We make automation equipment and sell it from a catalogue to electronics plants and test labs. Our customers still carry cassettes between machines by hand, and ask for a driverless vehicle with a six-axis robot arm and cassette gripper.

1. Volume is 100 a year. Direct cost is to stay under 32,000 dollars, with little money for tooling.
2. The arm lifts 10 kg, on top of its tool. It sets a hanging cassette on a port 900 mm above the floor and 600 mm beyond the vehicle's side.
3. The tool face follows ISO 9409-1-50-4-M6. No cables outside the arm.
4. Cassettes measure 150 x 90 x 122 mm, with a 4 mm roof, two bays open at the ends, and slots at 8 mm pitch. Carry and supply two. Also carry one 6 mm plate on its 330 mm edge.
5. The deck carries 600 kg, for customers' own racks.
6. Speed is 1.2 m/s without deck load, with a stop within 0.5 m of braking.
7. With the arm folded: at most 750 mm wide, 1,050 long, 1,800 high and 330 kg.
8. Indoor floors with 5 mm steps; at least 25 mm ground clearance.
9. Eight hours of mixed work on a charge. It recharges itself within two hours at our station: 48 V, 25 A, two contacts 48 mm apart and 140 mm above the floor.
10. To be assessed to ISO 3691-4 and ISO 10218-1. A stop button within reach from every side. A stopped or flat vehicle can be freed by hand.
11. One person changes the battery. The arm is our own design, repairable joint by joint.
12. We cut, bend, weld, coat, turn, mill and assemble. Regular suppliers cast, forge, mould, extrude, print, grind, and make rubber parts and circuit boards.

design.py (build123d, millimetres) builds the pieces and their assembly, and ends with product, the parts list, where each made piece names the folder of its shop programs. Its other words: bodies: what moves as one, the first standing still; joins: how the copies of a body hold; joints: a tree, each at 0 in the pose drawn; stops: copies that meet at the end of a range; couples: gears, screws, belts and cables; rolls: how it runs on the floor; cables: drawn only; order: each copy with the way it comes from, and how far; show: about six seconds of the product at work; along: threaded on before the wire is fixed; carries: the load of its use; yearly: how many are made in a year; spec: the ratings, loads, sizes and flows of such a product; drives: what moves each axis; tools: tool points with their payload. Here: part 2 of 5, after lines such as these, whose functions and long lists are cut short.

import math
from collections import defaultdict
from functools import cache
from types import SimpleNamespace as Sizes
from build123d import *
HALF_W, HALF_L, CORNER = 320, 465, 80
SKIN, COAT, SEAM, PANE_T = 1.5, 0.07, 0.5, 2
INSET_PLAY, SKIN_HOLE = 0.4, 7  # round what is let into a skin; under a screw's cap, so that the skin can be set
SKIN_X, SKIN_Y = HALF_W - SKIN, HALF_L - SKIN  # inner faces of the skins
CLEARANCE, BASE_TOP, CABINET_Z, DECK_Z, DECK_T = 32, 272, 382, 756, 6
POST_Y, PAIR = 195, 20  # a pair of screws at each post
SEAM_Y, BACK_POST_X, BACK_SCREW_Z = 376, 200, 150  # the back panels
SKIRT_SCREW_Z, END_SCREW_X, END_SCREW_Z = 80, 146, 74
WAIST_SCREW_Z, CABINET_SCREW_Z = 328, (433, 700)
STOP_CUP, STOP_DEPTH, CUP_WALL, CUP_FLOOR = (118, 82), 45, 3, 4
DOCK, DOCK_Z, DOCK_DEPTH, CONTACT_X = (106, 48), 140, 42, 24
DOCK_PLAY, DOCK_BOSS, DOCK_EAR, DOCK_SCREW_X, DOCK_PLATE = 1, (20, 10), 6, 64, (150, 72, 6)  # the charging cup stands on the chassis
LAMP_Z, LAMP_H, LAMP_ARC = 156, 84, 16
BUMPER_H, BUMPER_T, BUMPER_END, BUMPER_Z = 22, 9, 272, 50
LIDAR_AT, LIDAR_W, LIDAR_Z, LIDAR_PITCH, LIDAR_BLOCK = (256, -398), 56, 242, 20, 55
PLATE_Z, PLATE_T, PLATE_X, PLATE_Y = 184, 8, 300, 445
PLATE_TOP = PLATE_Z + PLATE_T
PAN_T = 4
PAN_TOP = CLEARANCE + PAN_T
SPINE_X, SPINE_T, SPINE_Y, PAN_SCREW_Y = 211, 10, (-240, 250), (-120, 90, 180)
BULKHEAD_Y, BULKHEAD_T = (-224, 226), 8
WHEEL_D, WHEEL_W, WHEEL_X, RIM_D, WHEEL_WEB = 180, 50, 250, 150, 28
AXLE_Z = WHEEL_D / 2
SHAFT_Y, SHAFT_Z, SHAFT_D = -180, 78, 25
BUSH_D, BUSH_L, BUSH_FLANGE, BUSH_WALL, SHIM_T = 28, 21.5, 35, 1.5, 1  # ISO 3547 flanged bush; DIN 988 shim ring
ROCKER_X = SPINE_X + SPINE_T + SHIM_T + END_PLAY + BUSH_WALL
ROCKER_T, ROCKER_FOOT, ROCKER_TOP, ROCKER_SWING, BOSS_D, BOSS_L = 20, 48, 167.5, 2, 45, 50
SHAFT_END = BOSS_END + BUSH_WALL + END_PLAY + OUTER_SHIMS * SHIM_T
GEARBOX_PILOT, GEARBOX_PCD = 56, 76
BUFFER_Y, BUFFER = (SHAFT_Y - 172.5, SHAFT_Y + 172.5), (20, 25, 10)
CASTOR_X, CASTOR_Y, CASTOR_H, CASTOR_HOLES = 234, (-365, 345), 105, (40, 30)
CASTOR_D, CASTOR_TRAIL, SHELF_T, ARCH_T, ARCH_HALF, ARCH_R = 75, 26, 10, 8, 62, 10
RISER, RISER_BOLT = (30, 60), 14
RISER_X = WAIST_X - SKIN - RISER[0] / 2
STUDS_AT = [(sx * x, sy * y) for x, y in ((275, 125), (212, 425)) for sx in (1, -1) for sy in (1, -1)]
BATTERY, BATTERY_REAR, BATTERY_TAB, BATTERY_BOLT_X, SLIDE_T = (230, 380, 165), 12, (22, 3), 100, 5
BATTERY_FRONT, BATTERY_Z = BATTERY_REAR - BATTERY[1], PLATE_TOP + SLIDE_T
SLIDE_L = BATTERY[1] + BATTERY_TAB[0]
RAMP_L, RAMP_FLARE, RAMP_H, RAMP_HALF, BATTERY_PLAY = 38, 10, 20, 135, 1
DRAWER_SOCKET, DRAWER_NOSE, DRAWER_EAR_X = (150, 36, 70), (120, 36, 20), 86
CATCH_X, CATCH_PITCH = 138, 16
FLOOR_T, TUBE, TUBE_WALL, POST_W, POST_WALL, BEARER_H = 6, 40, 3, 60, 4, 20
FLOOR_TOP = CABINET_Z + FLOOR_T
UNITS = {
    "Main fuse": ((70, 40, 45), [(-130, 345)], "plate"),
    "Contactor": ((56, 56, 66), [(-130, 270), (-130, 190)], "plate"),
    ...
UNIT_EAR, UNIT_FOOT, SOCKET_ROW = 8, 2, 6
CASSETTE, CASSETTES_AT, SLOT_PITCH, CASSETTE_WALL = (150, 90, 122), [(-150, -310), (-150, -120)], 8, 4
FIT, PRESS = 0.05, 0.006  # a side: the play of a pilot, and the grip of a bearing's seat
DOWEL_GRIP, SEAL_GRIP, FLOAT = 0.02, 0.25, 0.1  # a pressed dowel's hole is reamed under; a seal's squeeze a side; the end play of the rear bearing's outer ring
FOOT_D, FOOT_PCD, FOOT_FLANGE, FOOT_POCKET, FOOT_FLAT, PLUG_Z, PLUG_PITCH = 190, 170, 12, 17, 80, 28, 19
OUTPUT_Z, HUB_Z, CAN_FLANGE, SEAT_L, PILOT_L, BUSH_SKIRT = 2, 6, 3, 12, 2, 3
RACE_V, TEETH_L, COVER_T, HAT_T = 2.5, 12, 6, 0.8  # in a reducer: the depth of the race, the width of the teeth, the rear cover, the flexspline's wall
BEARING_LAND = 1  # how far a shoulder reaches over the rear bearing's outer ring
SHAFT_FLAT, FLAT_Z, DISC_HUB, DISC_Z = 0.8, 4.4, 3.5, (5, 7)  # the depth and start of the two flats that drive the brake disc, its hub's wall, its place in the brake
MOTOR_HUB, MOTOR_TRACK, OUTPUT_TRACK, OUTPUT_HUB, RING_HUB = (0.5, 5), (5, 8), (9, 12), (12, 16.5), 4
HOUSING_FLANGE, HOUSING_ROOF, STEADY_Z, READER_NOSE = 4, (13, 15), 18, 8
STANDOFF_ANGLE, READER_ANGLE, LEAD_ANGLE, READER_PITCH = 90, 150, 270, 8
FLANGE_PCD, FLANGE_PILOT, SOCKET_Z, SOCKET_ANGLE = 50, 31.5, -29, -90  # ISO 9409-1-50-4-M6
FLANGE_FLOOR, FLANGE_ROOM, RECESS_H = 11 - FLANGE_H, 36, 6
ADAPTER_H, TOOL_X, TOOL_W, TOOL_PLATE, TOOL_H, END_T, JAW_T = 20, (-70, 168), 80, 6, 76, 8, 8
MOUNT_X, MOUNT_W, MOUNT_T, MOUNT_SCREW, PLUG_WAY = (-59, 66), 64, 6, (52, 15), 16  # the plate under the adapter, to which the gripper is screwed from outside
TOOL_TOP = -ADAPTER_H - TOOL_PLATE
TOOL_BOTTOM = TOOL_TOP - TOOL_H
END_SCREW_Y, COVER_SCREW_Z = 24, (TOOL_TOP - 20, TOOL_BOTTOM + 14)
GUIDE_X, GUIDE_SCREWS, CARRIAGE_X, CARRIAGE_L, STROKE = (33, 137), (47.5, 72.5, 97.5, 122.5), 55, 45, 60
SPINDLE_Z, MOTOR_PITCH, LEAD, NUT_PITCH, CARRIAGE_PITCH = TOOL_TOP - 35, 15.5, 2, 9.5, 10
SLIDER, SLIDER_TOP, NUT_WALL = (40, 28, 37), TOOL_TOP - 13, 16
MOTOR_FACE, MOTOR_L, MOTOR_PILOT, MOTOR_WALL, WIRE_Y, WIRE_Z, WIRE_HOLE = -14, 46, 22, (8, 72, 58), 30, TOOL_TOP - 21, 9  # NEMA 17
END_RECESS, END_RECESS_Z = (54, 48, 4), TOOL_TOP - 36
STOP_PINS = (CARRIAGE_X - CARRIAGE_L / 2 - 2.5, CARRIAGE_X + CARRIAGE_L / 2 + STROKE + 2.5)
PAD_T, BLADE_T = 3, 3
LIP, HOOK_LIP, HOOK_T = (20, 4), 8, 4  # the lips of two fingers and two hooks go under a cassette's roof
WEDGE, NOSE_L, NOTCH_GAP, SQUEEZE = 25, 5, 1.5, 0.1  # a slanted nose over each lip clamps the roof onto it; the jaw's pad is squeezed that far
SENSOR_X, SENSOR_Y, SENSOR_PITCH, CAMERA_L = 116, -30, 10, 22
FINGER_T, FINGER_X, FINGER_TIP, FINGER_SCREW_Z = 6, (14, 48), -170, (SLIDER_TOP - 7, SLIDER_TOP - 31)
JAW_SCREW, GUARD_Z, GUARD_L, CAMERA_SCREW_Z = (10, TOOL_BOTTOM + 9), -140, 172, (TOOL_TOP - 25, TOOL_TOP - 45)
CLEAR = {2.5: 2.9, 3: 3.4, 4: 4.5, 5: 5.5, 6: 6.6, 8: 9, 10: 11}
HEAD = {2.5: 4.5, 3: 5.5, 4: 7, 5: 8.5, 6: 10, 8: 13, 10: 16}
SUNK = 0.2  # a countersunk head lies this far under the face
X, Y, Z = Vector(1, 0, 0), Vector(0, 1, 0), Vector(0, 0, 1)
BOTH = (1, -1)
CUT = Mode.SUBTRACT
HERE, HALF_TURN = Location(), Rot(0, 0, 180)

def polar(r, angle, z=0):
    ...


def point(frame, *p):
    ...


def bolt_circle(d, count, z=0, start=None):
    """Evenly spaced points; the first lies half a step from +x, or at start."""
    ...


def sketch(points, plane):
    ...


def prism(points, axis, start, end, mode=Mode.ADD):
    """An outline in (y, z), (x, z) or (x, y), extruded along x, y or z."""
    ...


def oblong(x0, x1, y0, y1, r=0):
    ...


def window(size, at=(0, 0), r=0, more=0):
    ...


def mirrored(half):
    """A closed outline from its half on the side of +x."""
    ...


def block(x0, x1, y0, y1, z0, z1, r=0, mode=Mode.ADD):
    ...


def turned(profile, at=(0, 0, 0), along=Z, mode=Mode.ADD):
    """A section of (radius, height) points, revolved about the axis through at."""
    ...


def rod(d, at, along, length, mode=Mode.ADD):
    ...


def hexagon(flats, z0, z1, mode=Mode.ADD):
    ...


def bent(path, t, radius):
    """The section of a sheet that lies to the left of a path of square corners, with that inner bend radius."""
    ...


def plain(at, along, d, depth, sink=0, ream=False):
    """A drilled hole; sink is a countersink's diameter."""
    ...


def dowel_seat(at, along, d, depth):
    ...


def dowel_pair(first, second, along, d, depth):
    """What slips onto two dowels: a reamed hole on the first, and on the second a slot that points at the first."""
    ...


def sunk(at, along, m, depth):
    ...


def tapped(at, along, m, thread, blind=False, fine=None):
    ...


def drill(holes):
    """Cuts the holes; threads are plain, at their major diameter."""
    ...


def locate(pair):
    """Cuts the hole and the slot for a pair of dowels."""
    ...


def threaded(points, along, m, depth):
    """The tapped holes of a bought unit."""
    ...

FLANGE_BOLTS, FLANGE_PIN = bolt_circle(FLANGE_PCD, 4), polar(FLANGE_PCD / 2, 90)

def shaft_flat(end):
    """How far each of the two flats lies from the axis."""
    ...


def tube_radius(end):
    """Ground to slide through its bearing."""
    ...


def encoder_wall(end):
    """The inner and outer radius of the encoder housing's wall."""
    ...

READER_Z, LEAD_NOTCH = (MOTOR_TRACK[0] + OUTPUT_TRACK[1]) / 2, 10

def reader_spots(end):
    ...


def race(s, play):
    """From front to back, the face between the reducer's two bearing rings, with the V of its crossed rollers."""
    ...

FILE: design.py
def make_output_bearing(s):
    """The hat-type reducer's fixed part: the outer ring of its crossed roller bearing with the flange, and the rear cover with the seat of a seal."""
    ring, boss, room, (shaft, seat, width) = race(s, 0.05), (s.pcd - HEAD[s.screw]) / 2 - 0.25, s.body / 2 - 3, s.seal
    with BuildPart() as part:
        turned([(boss, HUB_Z + 1), (boss, s.flange[0]), (s.mouth - 1, s.flange[0]), (s.mouth - 1, s.flange[1]), (s.body / 2 - 0.02, s.flange[1]), (s.body / 2 - 0.02, s.body_end, -0.5),
                (seat / 2, s.body_end, -0.3), (seat / 2, s.body_end - width), (shaft / 2 + 0.5, s.body_end - width), (shaft / 2 + 0.5, s.cover_z), (room, s.cover_z), (room, ring[-1][1]), *ring[::-1]])
        drill([plain(p, Z, CLEAR[s.screw], s.flange[1] - s.flange[0]) for p in bolt_circle(s.pcd, s.count, s.flange[0])])
    return part.part


def output_ring_holes(s):
    return threaded(bolt_circle(s.out[1], s.count, OUTPUT_Z), Z, s.out[2], s.flange[0] - 3)


def make_circular_spline(s):
    """The reducer's output: the toothed ring, in one with the bearing's inner ring and the output face, which has the seat of a seal."""
    ring, pilot, tip, rim, (shaft, seat, width) = race(s, 0), s.out[0] / 2 - 0.02, s.teeth / 2 + 0.1, s.body / 2 - 3.5, s.end.seal
    with BuildPart() as part:
        turned([(seat / 2, OUTPUT_Z, -0.3), (pilot, OUTPUT_Z, -0.5), (pilot, HUB_Z + 1), *ring, (rim, ring[-1][1]), (rim, s.teeth_z + TEETH_L), (tip, s.teeth_z + TEETH_L), (tip, s.teeth_z),
                (shaft / 2 + 0.5, s.teeth_z), (shaft / 2 + 0.5, OUTPUT_Z + 1 + width), (seat / 2, OUTPUT_Z + 1 + width)])
        drill(output_ring_holes(s))
    return part.part


def make_flexspline(s):
    """A hat, whose brim is held between the outer ring and the rear cover."""
    r, brim, start = s.teeth / 2, s.body / 2 - 3, s.teeth_z + 1
    with BuildPart() as part:
        turned([(r - HAT_T, start), (r, start), (r, s.cover_z - 2, 1), (brim, s.cover_z - 2), (brim, s.cover_z), (brim - 2, s.cover_z), (brim - 2, s.cover_z - 2 + HAT_T), (r - HAT_T, s.cover_z - 2 + HAT_T, 1 + HAT_T)])
    return part.part


def wave_generator_holes(s):
    return threaded(bolt_circle(s.hub[1], 4, s.stack_end - 5), -Z, s.hub[2], 9)


def make_wave_generator(s):
    """The cam with its thin bearing, in one with the hollow input shaft. That shaft runs through the whole reducer, and a seal at each end keeps the grease in."""
    r, nose, hub, bore = s.teeth / 2 - HAT_T - 0.05, s.end.seal[0] / 2, s.hub[0] / 2 - 0.02, s.end.tube[0] / 2 + 0.75
    front, back = s.teeth_z + 2, s.teeth_z + TEETH_L - 2
    with BuildPart() as part:
        turned([(bore, OUTPUT_Z + 0.5), (nose, OUTPUT_Z + 0.5, -0.4), (nose, front), (r, front), (r, back), (nose + 2, back), (nose + 2, s.cover_z - 1), (hub, s.cover_z - 1),
                (hub, s.stack_end - 5, -0.5), (bore, s.stack_end - 5)])
        drill(wave_generator_holes(s))
    return part.part


def make_shaft_seal(seal):
    """A thin sealing ring without a spring, at its free size; its back lies on z = 0, and its lip points to +z, into the grease."""
    shaft, seat, width = seal
    lip, rim = shaft / 2 - SEAL_GRIP, seat / 2 + 0.1
    return turned_piece([(lip + 0.8, 0), (rim, 0), (rim, width, -0.3), (rim - 1, width), (rim - 1, 1), (lip + 1.6, 1), (lip + 0.8, width - 0.3), (lip, width - 0.8)])


def make_circlip(clip):
    """As it sits in its groove; it thins toward its two lugs."""
    inner, across = clip.groove / 2, (clip.gap + clip.wide) / 2
    down = math.sqrt((inner + clip.lug - clip.hole) ** 2 - across ** 2)
    with BuildPart() as part:
        with BuildSketch() as flat:
            with Locations((0, 0.2 * clip.back)):
                Circle(inner + 0.8 * clip.back)
            with Locations((-across, -0.6 * inner), (across, -0.6 * inner)):
                Rectangle(clip.wide, inner + clip.lug, align=(Align.CENTER, Align.MAX))
            Circle(inner + clip.lug, mode=Mode.INTERSECT)
            Circle(inner, mode=CUT)
            Rectangle(clip.gap, inner + 2 * clip.lug, align=(Align.CENTER, Align.MAX), mode=CUT)
            with Locations((-across, -down), (across, -down)):
                Circle(clip.hole / 2, mode=CUT)
        extrude(flat.sketch, amount=clip.t)
    return part.part


def make_stator(s):
    """Lamination stack with its potted end windings."""
    r, inner = s.stator / 2, s.air / 2
    with BuildPart() as part:
        turned([(inner, s.stack_z), (inner + 0.5, s.stack_z - s.winding, 2), (r - 3, s.stack_z - s.winding, 2), (r - 3, s.stack_z), (r, s.stack_z), (r, s.stack_end), (r - 3, s.stack_end),
                (r - 3, s.stack_end + s.winding, 2), (inner + 0.5, s.stack_end + s.winding, 2), (inner, s.stack_end)])
    return part.part


def make_rotor(s):
    with BuildPart() as part:
        turned(oblong(s.rotor / 2, s.air / 2 - 0.6, s.stack_z, s.stack_end))
    return part.part


def make_lip_seal(s):
    lip, rim = s.out[0] / 2 + 5 - SEAL_GRIP, s.mouth + SEAL_GRIP
    with BuildPart() as part:
        turned([(lip, 3.5), (lip + 2, 0.5), (rim, 0.5), (rim, 5.5, -0.5), (rim - 2, 5.5), (rim - 2, 2.5), (lip + 3, 2.5), (lip + 1.5, 5), (lip, 4.5)])
    return part.part


def make_bearing_outer(bearing):
    _, d, width, race, _ = bearing
    return turned_piece(oblong(race / 2 + 0.1, d / 2, 0, width))


def make_bearing_inner(bearing):
    bore, _, width, race, _ = bearing
    return turned_piece(oblong(bore / 2, race / 2, 0, width))


def make_tube_bush(end):
    """Pushed over each end of a cable tube, which lies on z = 0; the leads bend over its round lip. The front one stops the tube in its flange."""
    bore, grip = end.tube[0] / 2 - end.tube[1], tube_radius(end) - 0.03
    return turned_piece([(grip, -BUSH_SKIRT), (grip + 1, -BUSH_SKIRT), (grip + 1, 1.5, 0.5), (bore, 1.5, 1.2), (bore, 0), (grip, 0)])


def make_bush(d, length):
    """A rubber bush that lines a hole of that diameter for a cable; its collar lies on z = 0, and its barb behind the wall."""
    r = d / 2
    with BuildPart() as part:
        turned([(r - 0.7, -length - 1), (r - 0.2, -length - 1), (r + 0.4, -length), (r, -length), (r, 0), (r + 0.8, 0), (r + 0.8, 1), (r - 0.7, 1)])
    return part.part


def brake_holes(s):
    top = s.brake[0]
    return threaded(bolt_circle(s.end.pcd, 3, top, STANDOFF_ANGLE), -Z, 3, 7) + threaded([p + Z * top for p in reader_spots(s.end)], -Z, 2.5, 6)


def make_brake_body(s):
    """Coil, springs, armature and pressure plate, with a centring recess in each face; the front one holds the rear bearing's outer ring. The motor's leads pass in its notch."""
    end, top, (low, high) = s.end, s.brake[0], DISC_Z
    r, hub, slot, front, back = end.brake / 2, end.bearing[0] / 2 + 4.3, end.pcd / 2 - 6, end.pilot / 2, encoder_wall(end)[1] - 0.5
    land = end.bearing[1] / 2 - BEARING_LAND
    with BuildPart() as part:
        turned([(land, PILOT_L + FLOAT), (front, PILOT_L + FLOAT), (front, 0), (r, 0), (r, top, -0.5), (back, top), (back, top - 1.7), (hub, top - 1.7),
                (hub, high + 0.15), (slot, high + 0.15), (slot, low - 0.15), (land, low - 0.15)])
        block(-4.5, 4.5, -r, 5.5 - end.pcd / 2, 0, top, mode=CUT)
        for p in bolt_circle(end.pcd, 3, 0, 0):
            drill([plain(p, Z, CLEAR[3], top), plain(p + Z * (top - 4), Z, 6, 4)])
        drill(brake_holes(s))
    return part.part


def make_brake_disc(s):
    """Its bore has two flats; it slides on the shaft, so that the springs clamp it on both faces."""
    (low, high), bore, flat, top = DISC_Z, s.end.bearing[0] / 2 + 0.03, shaft_flat(s.end) + 0.02, s.brake[0] - 0.5
    hub, r = s.end.bearing[0] / 2 + DISC_HUB, s.end.pcd / 2 - 6.5
    with BuildPart() as part:
        turned([(0, low), (r, low), (r, high), (hub, high), (hub, top), (0, top)])
        with BuildSketch() as drive:
            Circle(bore)
            Rectangle(2 * flat, 2 * hub, mode=Mode.INTERSECT)
        extrude(drive.sketch, amount=top, mode=CUT)
    return part.part


def ring_holes(shaft, hub):
    return threaded([(-shaft / 2 - RING_HUB, 0, sum(hub) / 2)], X, 3, RING_HUB + 0.3)


def make_encoder_ring(end, shaft, hub, track):
    """A magnetic track on a hub with a set screw; z = 0 is the brake's face."""
    with BuildPart() as part:
        turned(oblong(shaft / 2 + 0.01, end.ring / 2, *track))
        turned(oblong(shaft / 2 + 0.01, shaft / 2 + RING_HUB, *hub))
        drill(ring_holes(shaft, hub))
    return part.part


def make_encoder_reader(end):
    """Its nose looks through the housing's wall at both tracks."""
    wall, way = encoder_wall(end)[1], polar(1, READER_ANGLE)
    with BuildPart() as part:
        with Locations(Rot(0, 0, READER_ANGLE) * Pos(wall + 4.2, 0, HOUSING_FLANGE)):
            for width, height in ((22, 3), (10, 10)):
                Box(8, width, height, align=(Align.CENTER, Align.CENTER, Align.MIN))
        rod(READER_NOSE - 0.1, polar(end.ring / 2 + 0.5, READER_ANGLE, READER_Z), way, 5)
        drill([plain(p + Z * HOUSING_FLANGE, Z, CLEAR[2.5], 3) for p in reader_spots(end)])
    return part.part


def make_standoff(length, stud):
    with BuildPart() as part:
        hexagon(5.5, 0, length)
        rod(3, (0, 0, 0), -Z, stud)
        rod(3, (0, 0, length), -Z, min(length - 2, 7), CUT)
    return part.part


def make_service_connector():
    """A heavy-duty panel socket for the teach pendant, with its latch and its lid standing open."""
    with BuildPart() as part:
        prism(window((50, 36), r=4), "x", 0, 4)
        prism(window((24, 30), r=5), "x", 4, 34)
        prism(window((16, 22), r=3), "x", 22, 34, CUT)
        for s in BOTH:
            prism([(22, -4), (52, 2), (54, 16), (49, 16), (47, 8), (22, 4)], "y", s * 12, s * 14)
        rod(6, (51, -14, 14), Y, 28)
        block(8, 11, -4, 4, 15, 36)
        prism(window((26, 26), (0, 45), 5), "x", 8, 24)
        drill([plain((0, s * PLUG_PITCH, 0), X, CLEAR[4], 4) for s in BOTH])
    return part.part


def make_tool_socket():
    with BuildPart() as part:
        turned([(0, -9), (5, -9), (5, 0), (6.5, 0), (6.5, 3, -0.5), (4, 3), (4, -2), (0, -2)])
    return part.part


CONTACT_FACE, CONTACT_PITCH, PLUG_TAIL, PIN_OUTSTAND = RECESS_H - 3, 1.7, 8, 1.5


def make_tool_contact():
    """In the flange's middle: a pad and three rings, so that it needs no clocking."""
    with BuildPart() as part:
        turned([(0, -9), (5, -9), (5, 0), (6.5, 0), (6.5, 3, -0.3), (0, 3)])
        for k in range(3):
            turned(oblong((k + 0.4) * CONTACT_PITCH, (k + 0.6) * CONTACT_PITCH, 2.7, 3), mode=CUT)
    return part.part


def make_tool_plug():
    """Stands on the gripper's plate, on z = 0. Its four sprung pins meet the flange's rings as the gripper is screwed on; they are drawn pressed in by 1 mm."""
    top = ADAPTER_H + CONTACT_FACE - PIN_OUTSTAND
    with BuildPart() as part:
        turned([(0, -PLUG_TAIL), (5, -PLUG_TAIL), (5, 0), (6, 0), (6, top, -0.3), (0, top)])
        hexagon(13, 0, 4)
        for k in range(4):
            rod(1, polar(k * CONTACT_PITCH, 120 * k, top), Z, PIN_OUTSTAND)
    return part.part


# ================================================================ gripper
MOUNT_TOP, MOUNT_PINS = MOUNT_T - ADAPTER_H, (FLANGE_PIN, -FLANGE_PIN)
MOUNT_SCREWS = [(a * MOUNT_SCREW[0], b * MOUNT_SCREW[1]) for a in BOTH for b in BOTH]
ADAPTER_PROFILE = [(PLUG_WAY / 2, 5, -0.5), (FLANGE_PILOT / 2 - 0.02, 5, -0.5), (FLANGE_PILOT / 2 - 0.02, 0), (41, 0), (41, -8, -1), (32, -8), (32, MOUNT_TOP, -0.5), (PLUG_WAY / 2, MOUNT_TOP, -1)]
ADAPTER_HOLES = [plain(p, -Z, CLEAR[6], -MOUNT_TOP) for p in FLANGE_BOLTS]
ADAPTER_PAIR = dowel_pair(*MOUNT_PINS, -Z, 6, -MOUNT_TOP)
MOUNT_HOLES = [*[plain(p + Z * MOUNT_TOP, -Z, CLEAR[6], MOUNT_T) for p in FLANGE_BOLTS], *[dowel_seat(p + Z * MOUNT_TOP, -Z, 6, MOUNT_T) for p in MOUNT_PINS],
               *[plain((x, y, MOUNT_TOP), -Z, CLEAR[4], MOUNT_T) for x, y in MOUNT_SCREWS]]


@cache
def make_tool_adapter():
    with BuildPart() as part:
        turned(ADAPTER_PROFILE)
        drill(ADAPTER_HOLES)
        locate(ADAPTER_PAIR)
    return part.part


@cache
def make_adapter_plate():
    """Stays on the flange with the adapter. Its two pins locate the finished gripper."""
    neck = MOUNT_SCREW[1] + 7
    with BuildPart() as part:
        side = [(MOUNT_X[0], neck, 4), (-20, MOUNT_W / 2, 10), (20, MOUNT_W / 2, 10), (MOUNT_X[1], neck, 4)]
        prism([(x, -y, r) for x, y, r in side] + side[::-1], "z", -ADAPTER_H, MOUNT_TOP)
        drill([plain(Z * MOUNT_TOP, -Z, PLUG_WAY, MOUNT_T), *MOUNT_HOLES])
    return part.part


END_X = (TOOL_X[0] + END_T / 2, TOOL_X[1] - END_T / 2)
MOTOR_WALL_X = MOTOR_FACE + MOTOR_WALL[0] / 2
GRIPPER_PLATE_HOLES = [*[plain((x, s * END_SCREW_Y, -ADAPTER_H), -Z, CLEAR[4], TOOL_PLATE) for x in END_X for s in BOTH],
                       *[sunk((x, 0, -ADAPTER_H), -Z, 4, TOOL_PLATE) for x in GUIDE_SCREWS], *[dowel_seat((x, 0, TOOL_TOP), Z, 5, TOOL_PLATE) for x in STOP_PINS],
                       *[sunk((MOTOR_WALL_X, s * WIRE_Y, -ADAPTER_H), -Z, 4, TOOL_PLATE) for s in BOTH], *[tapped((x, y, -ADAPTER_H), -Z, 4, TOOL_PLATE) for x, y in MOUNT_SCREWS],
                       tapped(-Z * ADAPTER_H, -Z, 10, TOOL_PLATE, fine=0.75)]
GRIPPER_PLATE_PAIR = dowel_pair(*[p - Z * ADAPTER_H for p in MOUNT_PINS], -Z, 6, TOOL_PLATE)


@cache
def make_gripper_plate():
    """The heads of the adapter's screws lie in its four large holes; the plug stands between them."""
    with BuildPart() as part:
        block(*TOOL_X, -TOOL_W / 2, TOOL_W / 2, TOOL_TOP, -ADAPTER_H, 2)
        drill([*[plain(p + Z * TOOL_TOP, Z, HEAD[6] + 1, TOOL_PLATE) for p in FLANGE_BOLTS], *GRIPPER_PLATE_HOLES])
        locate(GRIPPER_PLATE_PAIR)
    return part.part


END_Y = TOOL_W / 2 - SKIN
MOTOR_SCREWS = [(a * MOTOR_PITCH, SPINDLE_Z + b * MOTOR_PITCH) for a in BOTH for b in BOTH]
END_EDGE_HOLES = [*[tapped((0, s * END_SCREW_Y, TOOL_TOP), -Z, 4, 8, True) for s in BOTH], *[tapped((0, s * END_Y, z), -Y * s, 4, 8, True) for s in BOTH for z in COVER_SCREW_Z]]
MOTOR_END_HOLES = END_EDGE_HOLES + [sunk((-END_T / 2, s * JAW_SCREW[0], JAW_SCREW[1]), X, 4, END_T) for s in BOTH]
CAMERA_END_HOLES = END_EDGE_HOLES + [sunk((END_T / 2, 0, z), -X, 3, END_T) for z in CAMERA_SCREW_Z]


def gripper_end(holes):
    with BuildPart() as part:
        prism([(-END_Y, TOOL_TOP), (END_Y, TOOL_TOP), (END_Y, TOOL_BOTTOM + SKIN, 2), (-END_Y, TOOL_BOTTOM + SKIN, 2)], "x", -END_T / 2, END_T / 2)
        drill(holes)
    return part.part


@cache
def make_gripper_motor_end():
    with BuildPart() as part:
        add(gripper_end(MOTOR_END_HOLES))
        prism(window(END_RECESS, (0, END_RECESS_Z), 5), "x", -END_T / 2, END_RECESS[2] - END_T / 2, CUT)
    return part.part


@cache
def make_gripper_camera_end():
    return gripper_end(CAMERA_END_HOLES)


WIRE_WAYS = [(MOTOR_FACE, s * (WIRE_Y - 1), WIRE_Z) for s in BOTH]
MOTOR_WALL_HOLES = [*[plain((MOTOR_FACE, y, z), X, CLEAR[3], MOTOR_WALL[0]) for y, z in MOTOR_SCREWS], *[plain(p, X, WIRE_HOLE, MOTOR_WALL[0]) for p in WIRE_WAYS],
                    *[tapped((MOTOR_WALL_X, s * WIRE_Y, TOOL_TOP), -Z, 4, 9, True) for s in BOTH]]


def motor_wall(stock=0):
    """Takes the motor by its shaft face and pilot; the spindle goes in through the slot. Stock is what the laser leaves on the pilot and the top edge, which are milled square."""
    t, width, height = MOTOR_WALL
    bottom = TOOL_TOP - height
    with BuildPart() as part:
        prism(mirrored([(width / 2, TOOL_TOP + stock), (width / 2, WIRE_Z - 6, 3), (20, bottom, 3)]), "x", MOTOR_FACE, MOTOR_FACE + t)
        prism(oblong(-4.5, 4.5, bottom, SPINDLE_Z), "x", MOTOR_FACE, MOTOR_FACE + t, CUT)
        drill([plain((MOTOR_FACE, 0, SPINDLE_Z), X, MOTOR_PILOT + 0.04 - 2 * stock, t)])
        if not stock:
            drill(MOTOR_WALL_HOLES)
    return part.part


@cache
def make_gripper_motor_wall():
    return motor_wall()


SENSOR_SCREWS = [(SENSOR_X + s * SENSOR_PITCH, SENSOR_Y) for s in BOTH]


@cache
def make_gripper_cover():
    """The two covers also brace the ends against the grip."""
    half = (TOOL_X[1] - TOOL_X[0]) / 2
    with BuildPart() as part:
        prism(bent([(22, TOOL_BOTTOM), (TOOL_W / 2, TOOL_BOTTOM), (TOOL_W / 2, TOOL_TOP - 0.1)], SKIN, SKIN), "x", -half, half)
        drill([*[plain((s * (half - END_T / 2), TOOL_W / 2, z), -Y, CLEAR[4], SKIN) for s in BOTH for z in COVER_SCREW_Z],
               *[plain((sum(TOOL_X) / 2 - x, -y, TOOL_BOTTOM), Z, CLEAR[3], SKIN) for x, y in SENSOR_SCREWS]])
    return part.part


SLIDER_X = (CARRIAGE_X - SLIDER[0] / 2, CARRIAGE_X + SLIDER[0] / 2)
CARRIAGE_SCREWS = [(CARRIAGE_X + a * CARRIAGE_PITCH, b * CARRIAGE_PITCH) for a in BOTH for b in BOTH]
FINGER_DOWELS = [(SLIDER_X[0] + 4, -SLIDER[1] / 2, z) for z in FINGER_SCREW_Z]
SLIDER_HOLES = [plain((SLIDER_X[1], 0, SPINDLE_Z), -X, 10.5, SLIDER[0]), *[plain((x, y, SLIDER_TOP), -Z, 3.9, SLIDER[2]) for x, y in CARRIAGE_SCREWS],
                *[plain((SLIDER_X[0], 0, SPINDLE_Z + s * NUT_PITCH), X, CLEAR[3], NUT_WALL) for s in BOTH],
                *[tapped((CARRIAGE_X, -s * SLIDER[1] / 2, z), Y * s, 4, 7.5, True) for s in BOTH for z in FINGER_SCREW_Z],
                *[dowel_seat((x, s * y, z), Y * s, 4, 6) for s in BOTH for x, y, z in FINGER_DOWELS]]


@cache
def make_gripper_slider():
    with BuildPart() as part:
        block(*SLIDER_X, -SLIDER[1] / 2, SLIDER[1] / 2, SLIDER_TOP - SLIDER[2], SLIDER_TOP)
        drill([*SLIDER_HOLES, *[plain((SLIDER_X[1], 0, SPINDLE_Z + s * NUT_PITCH), -X, 6, SLIDER[0] - NUT_WALL) for s in BOTH]])
    return part.part


FINGER_Y = (-SLIDER[1] / 2 - FINGER_T, -SLIDER[1] / 2)
FINGER_HOLES = [plain((CARRIAGE_X, FINGER_Y[0], z), Y, CLEAR[4], FINGER_T) for z in FINGER_SCREW_Z]
FINGER_PAIR = dowel_pair(*FINGER_DOWELS[::-1], -Y, 4, FINGER_T)  # the lower dowel bears more, and has the round hole
LIP_TOP = FINGER_TIP + LIP[1]


def roof_notch(face, way, lip):
    """From a lip's tip up over the nose, for a roof whose end lies at that x and which runs on toward that way."""
    edge, rise = LIP_TOP + CASSETTE_WALL, math.tan(math.radians(WEDGE))
    nose = edge + NOSE_L * rise
    return [(face + way * x, z) for x, z in ((lip, FINGER_TIP), (lip, LIP_TOP - 2), (lip - 5, LIP_TOP), (-NOTCH_GAP, LIP_TOP), (-NOTCH_GAP, edge - NOTCH_GAP * rise), (NOSE_L, nose), (NOSE_L, nose + 2),
                                             (-NOTCH_GAP, nose + 6))]

@cache
def make_moving_finger():
    """A ladder, one for each of the cassette's bays."""
    x0, x1 = FINGER_X
    with BuildPart() as part:
        prism([(SLIDER_X[0], SLIDER_TOP, 2), (SLIDER_X[1] - 8, SLIDER_TOP, 2), (SLIDER_X[1] - 8, -84, 6), (x1, -100, 6), (x1, FINGER_TIP + 7, 2), (x1 + 24, FINGER_TIP + 7, 1), (x1 + 24, FINGER_TIP, 1),
               *roof_notch(x0 - NOTCH_GAP, -1, LIP[0] - NOTCH_GAP), (x0, -100, 6), (SLIDER_X[0], -84, 6)], "y", *FINGER_Y)
        prism(window((16, 12), (CARRIAGE_X - 5, sum(FINGER_SCREW_Z) / 2), 3), "y", *FINGER_Y, CUT)
        for z in (-113, -132, -151):
            prism(window((18, 12), ((x0 + x1) / 2, z), 3), "y", *FINGER_Y, CUT)
        drill(FINGER_HOLES)
        locate(FINGER_PAIR)
    return part.part


JAW_X = (TOOL_X[0] + END_T, TOOL_X[0] + END_T + JAW_T)
GUARD_Y, JAW_TIP = 32, FINGER_TIP - 5
JAW_FACE, HOOK_SCREW_Z = JAW_X[1] + PAD_T - SQUEEZE, (JAW_TIP + 6, JAW_TIP + 18)
JAW_HOLES = [*[tapped((JAW_X[0], s * JAW_SCREW[0], JAW_SCREW[1]), X, 4, JAW_T) for s in BOTH], *[tapped((sum(JAW_X) / 2, GUARD_Y, GUARD_Z + s * 5), -Y, 3, 7, True) for s in BOTH],
             *[tapped((sum(JAW_X) / 2, s * GUARD_Y, z), -Y * s, 3, 7, True) for s in BOTH for z in HOOK_SCREW_Z]]
HOOK_HOLES = [plain((sum(JAW_X) / 2, -HOOK_T / 2, z), Y, 3.1, HOOK_T) for z in HOOK_SCREW_Z]


@cache
def make_fixed_jaw():
    with BuildPart() as part:
        prism(mirrored([(20, JAW_SCREW[1] + 8, 2), (20, TOOL_BOTTOM - 14, 4), (GUARD_Y, TOOL_BOTTOM - 22, 4), (GUARD_Y, JAW_TIP, 3)]), "x", *JAW_X)
        drill(JAW_HOLES)
    return part.part


@cache
def make_jaw_hook():
    """One on each edge of the fixed jaw, set wide so that an unevenly filled cassette can't roll."""
    notch = roof_notch(JAW_FACE, 1, HOOK_LIP)
    with BuildPart() as part:
        prism([(JAW_X[0], JAW_TIP + 1, 1), (JAW_X[1], JAW_TIP + 1, 2), *notch, (JAW_X[1], notch[-1][1] + 1), (JAW_X[0], notch[-1][1] + 1, 1)], "y", -HOOK_T / 2, HOOK_T / 2)
        drill(HOOK_HOLES)
    return part.part


@cache
def make_guide_blade():
    """Runs beside the jaws and over the held cassette, and wards off what would get between them."""
    x0 = JAW_X[0] - 2
    with BuildPart() as part:
        prism([(x0, GUARD_Z - 10, 2), (x0 + 16, GUARD_Z - 10, 2), (x0 + 24, GUARD_Z - 4, 4), (x0 + GUARD_L, GUARD_Z - 4, 1), (x0 + GUARD_L, GUARD_Z, 1), (x0 + GUARD_L - 25, GUARD_Z + 5, 4),
               (x0 + 24, GUARD_Z + 5, 4), (x0 + 16, GUARD_Z + 10, 2), (x0, GUARD_Z + 10, 2)], "y", GUARD_Y, GUARD_Y + BLADE_T)
        drill([plain((sum(JAW_X) / 2, GUARD_Y, GUARD_Z + s * 5), Y, CLEAR[3], BLADE_T) for s in BOTH])
    return part.part


@cache
def make_jaw_pad():
    with BuildPart() as part:
        prism(window((36, 44), (0, JAW_TIP + 23), 4), "x", JAW_X[1], JAW_X[1] + PAD_T)
    return part.part


GUIDE_HOLES = threaded([(x, 0, TOOL_TOP) for x in GUIDE_SCREWS], -Z, 4, 6)


def make_guide_rail():
    with BuildPart() as part:  # a size 12 miniature profile rail, tapped from below at 25 pitch
        prism(mirrored([(6, TOOL_TOP), (6, TOOL_TOP - 4), (5, TOOL_TOP - 5), (6, TOOL_TOP - 6), (6, TOOL_TOP - 8)]), "x", *GUIDE_X)
        drill(GUIDE_HOLES)
    return part.part


CARRIAGE_HOLES = threaded([(x, y, SLIDER_TOP) for x, y in CARRIAGE_SCREWS], Z, 3, 3.5)


def make_guide_carriage():
    with BuildPart() as part:
        prism(mirrored([(13.5, SLIDER_TOP), (13.5, TOOL_TOP - 3), (6.05, TOOL_TOP - 3), (6.05, TOOL_TOP - 4.02), (5.07, TOOL_TOP - 5), (6.05, TOOL_TOP - 5.98), (6.05, TOOL_TOP - 8.05)]),
              "x", CARRIAGE_X - CARRIAGE_L / 2, CARRIAGE_X + CARRIAGE_L / 2)
        drill(CARRIAGE_HOLES)
    return part.part


GRIPPER_MOTOR_HOLES = threaded([(MOTOR_FACE, y, z) for y, z in MOTOR_SCREWS], -X, 3, 5)


def make_gripper_motor():
    with BuildPart() as part:  # NEMA 17
        prism(window((42, 42), (0, SPINDLE_Z), -4), "x", MOTOR_FACE - MOTOR_L, MOTOR_FACE)
        rod(MOTOR_PILOT, (MOTOR_FACE, 0, SPINDLE_Z), X, 2)
        drill([*GRIPPER_MOTOR_HOLES, plain((MOTOR_FACE + 2, 0, SPINDLE_Z), -X, 8.1, 30)])
    return part.part


def make_gripper_spindle():
    with BuildPart() as part:
        rod(8, (MOTOR_FACE - 27.9, 0, SPINDLE_Z), X, 156)
    return part.part


NUT_HOLES = threaded([(SLIDER_X[0], 0, SPINDLE_Z + s * NUT_PITCH) for s in BOTH], -X, 3, 4)


def make_spindle_nut():
    with BuildPart() as part:
        turned([(4.02, -12), (5.2, -12), (5.2, 0), (12.5, 0), (12.5, 4), (4.02, 4)], (SLIDER_X[0], 0, SPINDLE_Z), -X)
        drill(NUT_HOLES)
    return part.part


CAMERA_X = TOOL_X[1] - END_T
CAMERA_HOLES = threaded([(CAMERA_X, 0, z) for z in CAMERA_SCREW_Z], -X, 3, 6)


def make_wrist_camera():
    with BuildPart() as part:
        block(CAMERA_X - CAMERA_L, CAMERA_X, -15, 15, TOOL_TOP - 58, TOOL_TOP - 16, 2)
        turned([(0, 0), (10, 0), (10, 24, -1), (8, 24), (8, 22), (0, 22)], (CAMERA_X - CAMERA_L / 2, 0, TOOL_TOP - 58), -Z)
        drill(CAMERA_HOLES)
    return part.part


SENSOR_HOLES = threaded([(x, y, TOOL_BOTTOM) for x, y in SENSOR_SCREWS], -Z, 3, 6)


def make_presence_sensor():
    """Looks slantwise at the end of a held cassette."""
    with BuildPart() as part:
        prism(window((32, 13), (SENSOR_X, SENSOR_Y), 1), "z", TOOL_BOTTOM - 8, TOOL_BOTTOM)
        drill(SENSOR_HOLES)
    return part.part


# ================================================================ chassis
LEVELS = {"plate": (PLATE_TOP, PLATE_T, 5, 8), "pan": (PAN_TOP, PAN_T, 4, 6), "floor": (FLOOR_TOP, FLOOR_T, 5, 8)}  # top, thickness, screw and its length


def unit_ears(size):
    """Where a bought box is screwed down: two ears for a small one, four for a large one."""
    length, width, _ = size
    if width > length:
        return [(x, s * (width / 2 + UNIT_EAR)) for s in BOTH for x in ((0,) if length < 100 else (15 - length / 2, length / 2 - 15))]
    return [(s * (length / 2 + UNIT_EAR), y) for s in BOTH for y in ((0,) if width < 100 else (15 - width / 2, width / 2 - 15))]


def unit_holes(level):
    top, t, m, _ = LEVELS[level]
    return [tapped((x + dx, y + dy, top), -Z, m, t) for size, spots, on in UNITS.values() if on == level for x, y in spots for dx, dy in unit_ears(size)]


RISER_BOLTS = [(sx * RISER_X, sy * POST_Y + s * RISER_BOLT) for sx in BOTH for sy in BOTH for s in BOTH]
BATTERY_BOLTS = [(s * BATTERY_BOLT_X, BATTERY_FRONT - BATTERY_TAB[0] / 2) for s in BOTH]
DRAWER_BOLTS = [(s * DRAWER_EAR_X, BATTERY_REAR + DRAWER_SOCKET[1] / 2) for s in BOTH]
LIDAR_BOLTS = [(LIDAR_AT[0] + s * LIDAR_PITCH, LIDAR_AT[1] - LIDAR_PITCH) for s in BOTH]
LIDARS = (HERE, HALF_TURN)  # on a diagonal they see all round
RAMP_END = BATTERY_REAR - SLIDE_L - SEAM
RAMP_BOLTS = [(s * (RAMP_HALF - 8), RAMP_END - 9) for s in BOTH]
HATCH_CATCH_Y = -SKIN_Y + 28
PLATE_HOLES = [*unit_holes("plate"), *[tapped((x, y, PLATE_TOP), -Z, 8, PLATE_T) for x, y in BATTERY_BOLTS + DRAWER_BOLTS], *[tapped((x, y, PLATE_TOP), -Z, 4, PLATE_T) for x, y in RAMP_BOLTS],
               *[plain(point(turn, x, y, PLATE_TOP), -Z, CLEAR[5], PLATE_T) for turn in LIDARS for x, y in LIDAR_BOLTS],
               *[plain((x, y, PLATE_TOP), -Z, CLEAR[6], PLATE_T) for x, y in STUDS_AT], *[tapped((a * CATCH_X + b * CATCH_PITCH, HATCH_CATCH_Y, PLATE_TOP), -Z, 4, PLATE_T) for a in BOTH for b in BOTH]]


@cache
def make_chassis_plate():
    side = [(PLATE_X, PLATE_Y, 60), (PLATE_X, 62, 5), (WHEEL_X - 3, 62, 5)]
    with BuildPart() as part:
        prism(mirrored([(x, -y, r) for x, y, r in side] + side[::-1]), "z", PLATE_Z, PLATE_TOP)
        for x0, x1, y0, y1 in [(-190, 190, 50, 96), (-200, -RAMP_HALF, -420, -368), (RAMP_HALF, 200, -420, -368), (-78, 78, -400, -245), (-78, 78, -195, -15)]:  # cable ways and hand holes
            block(x0, x1, y0, y1, PLATE_Z, PLATE_TOP, 12, CUT)
        drill([plain((x, y, PLATE_Z), Z, CLEAR[10], PLATE_T) for x, y in RISER_BOLTS] + PLATE_HOLES)
    return part.part


SPINE_HOLES = [tapped((0, y, PAN_TOP), Z, 6, 12, True) for y in PAN_SCREW_Y]


@cache
def make_spine():
    """A wall of the central bay, with an arch for the motor and a seat for the cross shaft; its tail props the rear castor's arch."""
    (y0, y1), tail = SPINE_Y, CASTOR_Y[1] - ARCH_HALF
    with BuildPart() as part:
        prism([(y0, PAN_TOP), (-54, PAN_TOP), (-54, 146, 25), (54, 146, 25), (54, PAN_TOP), (y1, PAN_TOP), (tail, CASTOR_H + ARCH_T + ARCH_R), (tail, PLATE_Z), (y0, PLATE_Z)],
              "x", -SPINE_T / 2, SPINE_T / 2)
        for opening in (oblong(95, 190, 80, 150, 15), oblong(SHAFT_Y + 35, -80, 70, 155, 15)):
            prism(opening, "x", -SPINE_T / 2, SPINE_T / 2, CUT)
        drill([plain((-SPINE_T / 2, SHAFT_Y, SHAFT_Z), X, SHAFT_D, SPINE_T), *SPINE_HOLES])
    return part.part


@cache
def make_bulkhead():
    with BuildPart() as part:
        prism(oblong(-SPINE_X, SPINE_X, PAN_TOP + 1, PLATE_Z), "y", 0, BULKHEAD_T)
        for x in (-100, 100):
            prism(window((150, 80), (x, 110), 20), "y", 0, BULKHEAD_T, CUT)
    return part.part


DOCK_BACK = DOCK_DEPTH + CUP_FLOOR - HALF_L
DOCK_PLATE_HOLES = [tapped((s * DOCK_SCREW_X, DOCK_BACK, DOCK_Z), Y, 4, DOCK_PLATE[2]) for s in BOTH]


@cache
def make_dock_plate():
    """Hangs under the chassis plate, right behind the charging cup, and takes the push of docking."""
    width, height, t = DOCK_PLATE
    with BuildPart() as part:
        prism(mirrored([(width / 2, PLATE_Z), (width / 2, PLATE_Z - height, 10)]), "y", DOCK_BACK, DOCK_BACK + t)
        drill([*[plain((s * CONTACT_X, DOCK_BACK, DOCK_Z), Y, DOCK_BOSS[0] + 2, t) for s in BOTH], *DOCK_PLATE_HOLES])
    return part.part


END_SCREWS_Z = {-1: (END_SCREW_Z,), 1: (END_SCREW_Z, BACK_SCREW_Z)}
SKIRT_SCREWS = [*[(Vector(sx * HALF_W, sy * POST_Y + s * PAIR, SKIRT_SCREW_Z), X * sx) for sx in BOTH for sy in BOTH for s in BOTH],
                *[(Vector(sx * END_SCREW_X, sy * HALF_L, z), Y * sy) for sx in BOTH for sy in BOTH for z in END_SCREWS_Z[sy]]]
PAN_SCREWS = [(s * (SPINE_X + SPINE_T / 2), y, CLEARANCE) for s in BOTH for y in PAN_SCREW_Y]
PAN_HOLES = [*[tapped(p - out * SKIN, -out, 4, PAN_T) for p, out in SKIRT_SCREWS], *[plain(p, Z, CLEAR[6], PAN_T) for p in PAN_SCREWS], *unit_holes("pan")]


@cache
def make_belly_pan():
    """Closes the bay from below; its eight tabs carry the skirts."""
    wing, tab, side, nose = 32, 18, SKIN_X - 20, SKIN_Y - 20
    quarter = [(SPINE_X + 13, POST_Y - wing, 6), (side, POST_Y - wing), (side, POST_Y + wing), (140, POST_Y + wing, 12), (140, 385, 10), (END_SCREW_X + tab, 410, 10),
               (END_SCREW_X + tab, nose), (END_SCREW_X - tab, nose), (END_SCREW_X - tab, nose - 15, 6)]
    with BuildPart() as part:
        prism(mirrored([(p[0], -p[1], *p[2:]) for p in quarter[::-1]] + quarter), "z", CLEARANCE, PAN_TOP)
        for a in BOTH:
            for b in BOTH:
                prism([(a * u, z, r) for u, z, r in bent([(side, CLEARANCE), (SKIN_X, CLEARANCE), (SKIN_X, SKIRT_SCREW_Z + 12)], PAN_T, 5)], "y", b * POST_Y - wing, b * POST_Y + wing)
                prism([(a * u, z, r) for u, z, r in bent([(nose, CLEARANCE), (SKIN_Y, CLEARANCE), (SKIN_Y, END_SCREWS_Z[a][-1] + 10)], PAN_T, 5)], "x", b * END_SCREW_X - tab, b * END_SCREW_X + tab)
        drill([plain((*UNITS["Code camera"][1][0], CLEARANCE), Z, 34, PAN_T), *PAN_HOLES])
    return part.part


CASTOR_BOLTS = [(a * CASTOR_HOLES[0], b * CASTOR_HOLES[1]) for a in BOTH for b in BOTH]
ARCH_HOLES = [tapped((x, y, CASTOR_H), Z, 8, ARCH_T) for x, y in CASTOR_BOLTS]
SHELF_HOLES = [tapped((x, y, CASTOR_H), Z, 8, SHELF_T) for x, y in CASTOR_BOLTS]


@cache
def make_castor_arch():
    with BuildPart() as part:
        prism(bent([(-ARCH_HALF, PLATE_Z), (-ARCH_HALF, CASTOR_H), (ARCH_HALF, CASTOR_H), (ARCH_HALF, PLATE_Z)], ARCH_T, ARCH_R), "x", -52, 52)
        drill(ARCH_HOLES)
    return part.part


@cache
def make_castor_shelf():
    with BuildPart() as part:
        block(-54, 54, -45, 45, CASTOR_H, CASTOR_H + SHELF_T, 8)
        drill(SHELF_HOLES)
    return part.part


GEARBOX_BOLTS = [(p.X, AXLE_Z + p.Y) for p in bolt_circle(GEARBOX_PCD, 4)]
ROCKER_BORES = [(SHAFT_Y, SHAFT_Z, BUSH_D), (0, AXLE_Z, GEARBOX_PILOT)]
ROCKER_HOLES = [plain((-ROCKER_T / 2, y, z), X, CLEAR[6], ROCKER_T) for y, z in GEARBOX_BOLTS]


@cache
def make_rocker():
    """Shares the load between a drive wheel and a castor."""
    nose, shelf = CASTOR_Y[0] - 36, CASTOR_H + SHELF_T
    with BuildPart() as part:
        prism([(58, ROCKER_FOOT, 25), (58, ROCKER_TOP, 2), (BUFFER_Y[0] - 16, ROCKER_TOP, 2), (nose, shelf + 25, 10), (nose, shelf), (CASTOR_Y[0] + 70, shelf, 20), (SHAFT_Y - 30, ROCKER_FOOT, 30)],
              "x", -ROCKER_T / 2, ROCKER_T / 2)
        for opening in (oblong(SHAFT_Y - 80, SHAFT_Y + 15, 116, 146, 14), oblong(SHAFT_Y + 40, -55, 72, 146, 14)):
            prism(opening, "x", -ROCKER_T / 2, ROCKER_T / 2, CUT)
        drill([plain((-ROCKER_T / 2, y, z), X, d, ROCKER_T) for y, z, d in ROCKER_BORES] + ROCKER_HOLES)
    return part.part


SHAFT_PROFILE = [(0, -SHAFT_END), (SHAFT_D / 2 - 0.02, -SHAFT_END, -1), (SHAFT_D / 2 - 0.02, SHAFT_END, -1), (0, SHAFT_END)]
SHAFT_HOLES = [tapped((0, 0, s * SHAFT_END), -Z * s, 8, 18, True) for s in BOTH]
SHAFT_CAP_PROFILE = [(CLEAR[8] / 2, 0), (20, 0), (20, 5.5, -1), (1.12 * 8 + SUNK, 5.5), (CLEAR[8] / 2, 5.5 - 1.12 * 8 - SUNK + CLEAR[8] / 2)]
HUB_PROFILE = [(SHAFT_D / 2, 0, -0.5), (RIM_D / 2, 0, -1), (RIM_D / 2, WHEEL_W, -1), (RIM_D / 2 - 8, WHEEL_W), (RIM_D / 2 - 12, WHEEL_WEB), (SHAFT_D / 2, WHEEL_WEB, -0.5)]
KEY_SIZE, KEYWAY = (8, 7, 25), 15.8  # DIN 6885


def turned_piece(profile, holes=()):
    with BuildPart() as part:
        turned(profile)
        if holes:
            drill(holes)
    return part.part


@cache
def make_cross_shaft():
    return turned_piece(SHAFT_PROFILE, SHAFT_HOLES)


@cache
def make_rocker_boss():
    """Carries the rocker's outer bush beyond the wheel's plane, so that the wheel's load falls between the two bushes."""
    return turned_piece(oblong(BUSH_D / 2, BOSS_D / 2, 0, BOSS_L))


def make_rocker_bush():
    """Steel-backed and lined with PTFE, it runs dry; the underside of its flange lies on z = 0."""
    bore, seat, end = SHAFT_D / 2, BUSH_D / 2 + PRESS, BUSH_WALL - BUSH_L
    return turned_piece([(bore, end), (seat, end, -0.5), (seat, 0), (BUSH_FLANGE / 2, 0), (BUSH_FLANGE / 2, BUSH_WALL), (bore, BUSH_WALL, 1)])


def make_shim():
    return turned_piece(oblong(SHAFT_D / 2 + 0.03, BUSH_FLANGE / 2, 0, SHIM_T))


@cache
def make_shaft_cap():
    return turned_piece(SHAFT_CAP_PROFILE)


@cache
def make_wheel_hub():
    with BuildPart() as part:
        turned(HUB_PROFILE)
        block(0, KEYWAY, -KEY_SIZE[0] / 2, KEY_SIZE[0] / 2, 0, WHEEL_WEB, mode=CUT)
    return part.part


def make_tyre():
    return turned_piece([(RIM_D / 2 + 0.02, 0), (WHEEL_D / 2, 0, 5), (WHEEL_D / 2, WHEEL_W, 5), (RIM_D / 2 + 0.02, WHEEL_W)])


DRIVE_HOLES = threaded(bolt_circle(GEARBOX_PCD, 4), -Z, 6, 14)
DRIVE_TIP = WHEEL_X - ROCKER_X + WHEEL_WEB - 0.5
KEY_Z = (WHEEL_X - ROCKER_X + DRIVE_TIP) / 2
DRIVE_SOCKETS = (120, 175, 202)  # behind the drive's face: power, encoder, and the encoder's second output
DRIVE_SHAFT_HOLES = threaded([(0, 0, DRIVE_TIP)], -Z, 8, 18)


def make_wheel_drive():
    """Planetary gearbox, servo motor, brake and encoder; its face lies on z = 0."""
    with BuildPart() as part:
        turned([(0, -78), (44, -78), (44, 0, -1), (GEARBOX_PILOT / 2 - 0.02, 0), (GEARBOX_PILOT / 2 - 0.02, 8, -0.5), (0, 8)])
        block(-40, 40, -40, 40, -188, -78, -7)
        turned([(0, -216), (34, -216, 4), (34, -188), (0, -188)])
        for back in DRIVE_SOCKETS[:2]:
            rod(20, (0, 40, -back), Y, 10)
        rod(14, (0, 30, -DRIVE_SOCKETS[2]), Y, 20)
        drill([*DRIVE_HOLES, plain((0, 0, 8), -Z, 32.1, 50)])
    return part.part


def make_wheel_drive_shaft():
    seat = WHEEL_X - ROCKER_X
    with BuildPart() as part:
        turned([(0, -41.9), (16, -41.9), (16, seat), (SHAFT_D / 2 - 0.01, seat), (SHAFT_D / 2 - 0.01, DRIVE_TIP, -0.5), (0, DRIVE_TIP)])
        prism(window((KEY_SIZE[0], KEY_SIZE[2]), (0, KEY_Z), 3.9), "x", 8.5, 16, CUT)
        drill(DRIVE_SHAFT_HOLES)
    return part.part


def make_key():
    with BuildPart() as part:
        prism(window((KEY_SIZE[0], KEY_SIZE[2]), (0, KEY_Z), 3.9), "x", 8.5, 8.5 + KEY_SIZE[1])
    return part.part


def make_castor_plate():
    with BuildPart() as part:
        block(-50, 50, -42, 42, CASTOR_H - 4, CASTOR_H, 8)
        turned([(0, CASTOR_H - 20), (14, CASTOR_H - 20), (14, CASTOR_H - 17.1), (8, CASTOR_H - 17.1), (8, CASTOR_H - 10), (33, CASTOR_H - 10), (33, CASTOR_H - 4), (0, CASTOR_H - 4)])
        drill([plain((x, y, CASTOR_H), -Z, CLEAR[8], 4) for x, y in CASTOR_BOLTS])
    return part.part


def make_castor_fork():
    axle = CASTOR_D / 2
    with BuildPart() as part:
        turned(oblong(8.05, 33, CASTOR_H - 17, CASTOR_H - 10.02))
        for s in BOTH:
            prism([(-22, CASTOR_H - 17), (CASTOR_TRAIL - 12, axle - 10, 10), (CASTOR_TRAIL + 13, axle - 10, 10), (CASTOR_TRAIL + 10, axle + 25, 20), (22, CASTOR_H - 17)], "x", s * 20.2, s * 24)
        rod(12, (-26, CASTOR_TRAIL, axle), X, 52)
    return part.part


def make_castor_wheel():
    with BuildPart() as part:
        turned([(6.04, -20.1), (12, -20.1), (14, -16), (26, -16), (28, -19), (CASTOR_D / 2, -19, 4), (CASTOR_D / 2, 19, 4), (28, 19), (26, 16), (14, 16), (12, 20.1), (6.04, 20.1)],
               (0, CASTOR_TRAIL, CASTOR_D / 2), X)
    return part.part


@cache
def make_rocker_buffer():
    with BuildPart() as part:
        prism(window(BUFFER), "z", PLATE_Z - BUFFER[2], PLATE_Z)
    return part.part


RISER_HOLES = [*[tapped((0, s * RISER_BOLT, z), way, 10, 23, True) for s in BOTH for z, way in ((PLATE_TOP, Z), (CABINET_Z, -Z))],
               *[tapped((RISER[0] / 2, s * PAIR, WAIST_SCREW_Z), -X, 4, 7, True) for s in BOTH]]


@cache
def make_riser():
    with BuildPart() as part:
        prism(window(RISER), "z", PLATE_TOP, CABINET_Z)
        drill(RISER_HOLES)
    return part.part


def make_unit(name):
    """A bought box of electrics on its mounting ears, with ribs and a plain bar for its sockets on top."""
    size = length, width, height = UNITS[name][0]
    ears = unit_ears(size)
    with BuildPart() as part:
        prism(window(size, r=3), "z", 0, height - 6)
        for x, y in ears:
            prism(window((2 * UNIT_EAR + 2, 2 * UNIT_EAR + 2), (x, y), 2), "z", 0, UNIT_FOOT)
        block(6 - length / 2, length / 2 - 6, 4 - width / 2, 22 - width / 2, height - 6, height)
        for k in range(int((width - 34) // 14)):
            block(4 - length / 2, length / 2 - 4, 30 - width / 2 + 14 * k, 34 - width / 2 + 14 * k, height - 6, height - 1)
        drill([plain((x, y, 0), Z, CLEAR[LEVELS[UNITS[name][2]][2]], UNIT_FOOT) for x, y in ears])
    return part.part


DRAWER_Z = PLATE_TOP + 40
DRAWER_PINS, DRAWER_PIN = [(s * 35, BATTERY_REAR - DRAWER_NOSE[2], DRAWER_Z) for s in BOTH], (8, 14)


def make_battery():
    """Slides in through the hatch and onto its socket; two screws in the tab hold it."""
    width, _, height = BATTERY
    with BuildPart() as part:
        prism(oblong(-width / 2, width / 2, BATTERY_Z, BATTERY_Z + height, SLIDE_T + 1), "y", BATTERY_FRONT, BATTERY_REAR)
        chamfer(part.faces().sort_by(Axis.Y)[-1].edges(), 3)
        block(7 - width / 2, width / 2 - 7, BATTERY_FRONT - BATTERY_TAB[0], BATTERY_FRONT, BATTERY_Z, BATTERY_Z + BATTERY_TAB[1])
        prism(window(DRAWER_NOSE, (0, DRAWER_Z), 5, 0.5), "y", BATTERY_REAR - DRAWER_NOSE[2] - 1, BATTERY_REAR, CUT)
        prism(window((140, 22), (0, BATTERY_Z + 100), 6), "y", BATTERY_FRONT, BATTERY_FRONT + 18, CUT)  # its grip
        drill([plain((x, y, BATTERY_Z), Z, CLEAR[8], BATTERY_TAB[1]) for x, y in BATTERY_BOLTS])
        drill([plain(p, -Y, DRAWER_PIN[0], DRAWER_PIN[1] + 2) for p in DRAWER_PINS])  # its two poles
    return part.part


def make_battery_socket():
    """Its nose carries the contacts, and holds the pack's far end down."""
    width, depth, height = DRAWER_SOCKET
    with BuildPart() as part:
        block(-width / 2, width / 2, BATTERY_REAR + SEAM, BATTERY_REAR + depth, PLATE_TOP, PLATE_TOP + height, 3)
        block(-DRAWER_EAR_X - 10, DRAWER_EAR_X + 10, BATTERY_REAR + 6, BATTERY_REAR + depth - 6, PLATE_TOP, PLATE_TOP + 4, 3)
        prism(window(DRAWER_NOSE, (0, DRAWER_Z), 4.5), "y", BATTERY_REAR - DRAWER_NOSE[2], BATTERY_REAR + SEAM)
        chamfer(part.faces().sort_by(Axis.Y)[0].edges(), 3)
        for p in DRAWER_PINS:
            rod(DRAWER_PIN[0], p, -Y, DRAWER_PIN[1])
        drill([plain((x, y, PLATE_TOP), Z, CLEAR[8], 4) for x, y in DRAWER_BOLTS])
    return part.part


SLIDE_HOLES = [plain((BATTERY_BOLT_X, s * (SLIDE_L - BATTERY_TAB[0]) / 2, PLATE_TOP), Z, CLEAR[8], SLIDE_T) for s in BOTH]


@cache
def make_battery_slide():
    """An angle that guides the pack and lifts it over the hatch's sill."""
    x = BATTERY[0] / 2 + BATTERY_PLAY + SLIDE_T
    with BuildPart() as part:
        prism(bent([(x - 35, PLATE_TOP), (x, PLATE_TOP), (x, PLATE_TOP + 28)], SLIDE_T, SLIDE_T), "y", -SLIDE_L / 2, SLIDE_L / 2)
        drill(SLIDE_HOLES)
    return part.part


@cache
def make_battery_guide():
    """A ramp between two flared walls: it takes the pack's nose from the sill and leads it onto the slides."""
    wall, start, straight = BATTERY[0] / 2 + BATTERY_PLAY, RAMP_END - RAMP_L, RAMP_END - 3
    with BuildPart() as part:
        prism([(start, PLATE_TOP), (RAMP_END, PLATE_TOP), (RAMP_END, BATTERY_Z), (straight, BATTERY_Z), (start, PLATE_TOP + 1)], "x", -RAMP_HALF, RAMP_HALF)
        horn = [(wall + RAMP_FLARE, start, 2), (RAMP_HALF, start), (RAMP_HALF, RAMP_END), (wall, RAMP_END), (wall, straight)]
        for s in BOTH:
            prism([(s * p[0], *p[1:]) for p in horn], "z", PLATE_TOP, PLATE_TOP + RAMP_H)
        drill([plain((x, y, PLATE_TOP), Z, CLEAR[4], RAMP_H) for x, y in RAMP_BOLTS])
    return part.part


LIDAR_BLOCK_HOLES = [plain((x, y, PLATE_TOP), Z, CLEAR[5], LIDAR_Z - PLATE_TOP) for x, y in LIDAR_BOLTS]
LIDAR_HOLES = threaded([(x, y, LIDAR_Z) for x, y in LIDAR_BOLTS], Z, 5, 10)


@cache
def make_lidar_block():
    with BuildPart() as part:
        prism(window((LIDAR_BLOCK, LIDAR_BLOCK), LIDAR_AT), "z", PLATE_TOP, LIDAR_Z)
        drill(LIDAR_BLOCK_HOLES)
    return part.part


def make_lidar():
    with BuildPart() as part:
        prism(window((LIDAR_W, LIDAR_W), LIDAR_AT, 8), "z", LIDAR_Z, BASE_TOP + 6)
        turned([(0, 6), (27, 6), (23, 12), (23, 46), (24.5, 46), (24.5, 54, 3), (0, 54)], (*LIDAR_AT, BASE_TOP))
        drill(LIDAR_HOLES)
    return part.part


# ================================================================ skins
def wrap(end, z0, z1):
    """A U of sheet round the door end (-1) or the back (1), as far as the seam."""
    legs = SEAM_Y + end * SEAM / 2
    prism(bent([(end * HALF_W, legs), (end * HALF_W, end * HALF_L), (-end * HALF_W, end * HALF_L), (-end * HALF_W, legs)], SKIN, CORNER - SKIN), "z", z0, z1)


def screw_holes(spots, end):
    drill([plain(p, -out, SKIN_HOLE, SKIN) for p, out in spots if (p.Y - SEAM_Y) * end > 0])


def end_opening(points):
    prism(points, "y", -HALF_L, -SKIN_Y, CUT)


def lamp_place(sx, sy):
    return Pos(sx * (HALF_W - CORNER), sy * (HALF_L - CORNER), LAMP_Z) * Rot(0, 0, math.degrees(math.atan2(sy, sx)))


def lamp_wedge(section, arc, at=Location()):
    """A section in the corner's radial plane, swept evenly to both sides."""
    return at * Rot(0, 0, -arc / 2) * Solid.revolve(sketch(section, Plane.XZ).face(), arc, Axis.Z)


def skirt(end):
    wrap(end, CLEARANCE, BASE_TOP)
    add([lamp_wedge(oblong(CORNER - 3, CORNER + 1, -LAMP_H / 2, LAMP_H / 2), LAMP_ARC, lamp_place(s, end)) for s in BOTH], mode=CUT)
    screw_holes(SKIRT_SCREWS, end)
    drill([plain((0, end * HALF_L, BUMPER_Z), -Y * end, 8, SKIN)])  # for the bumper's lead
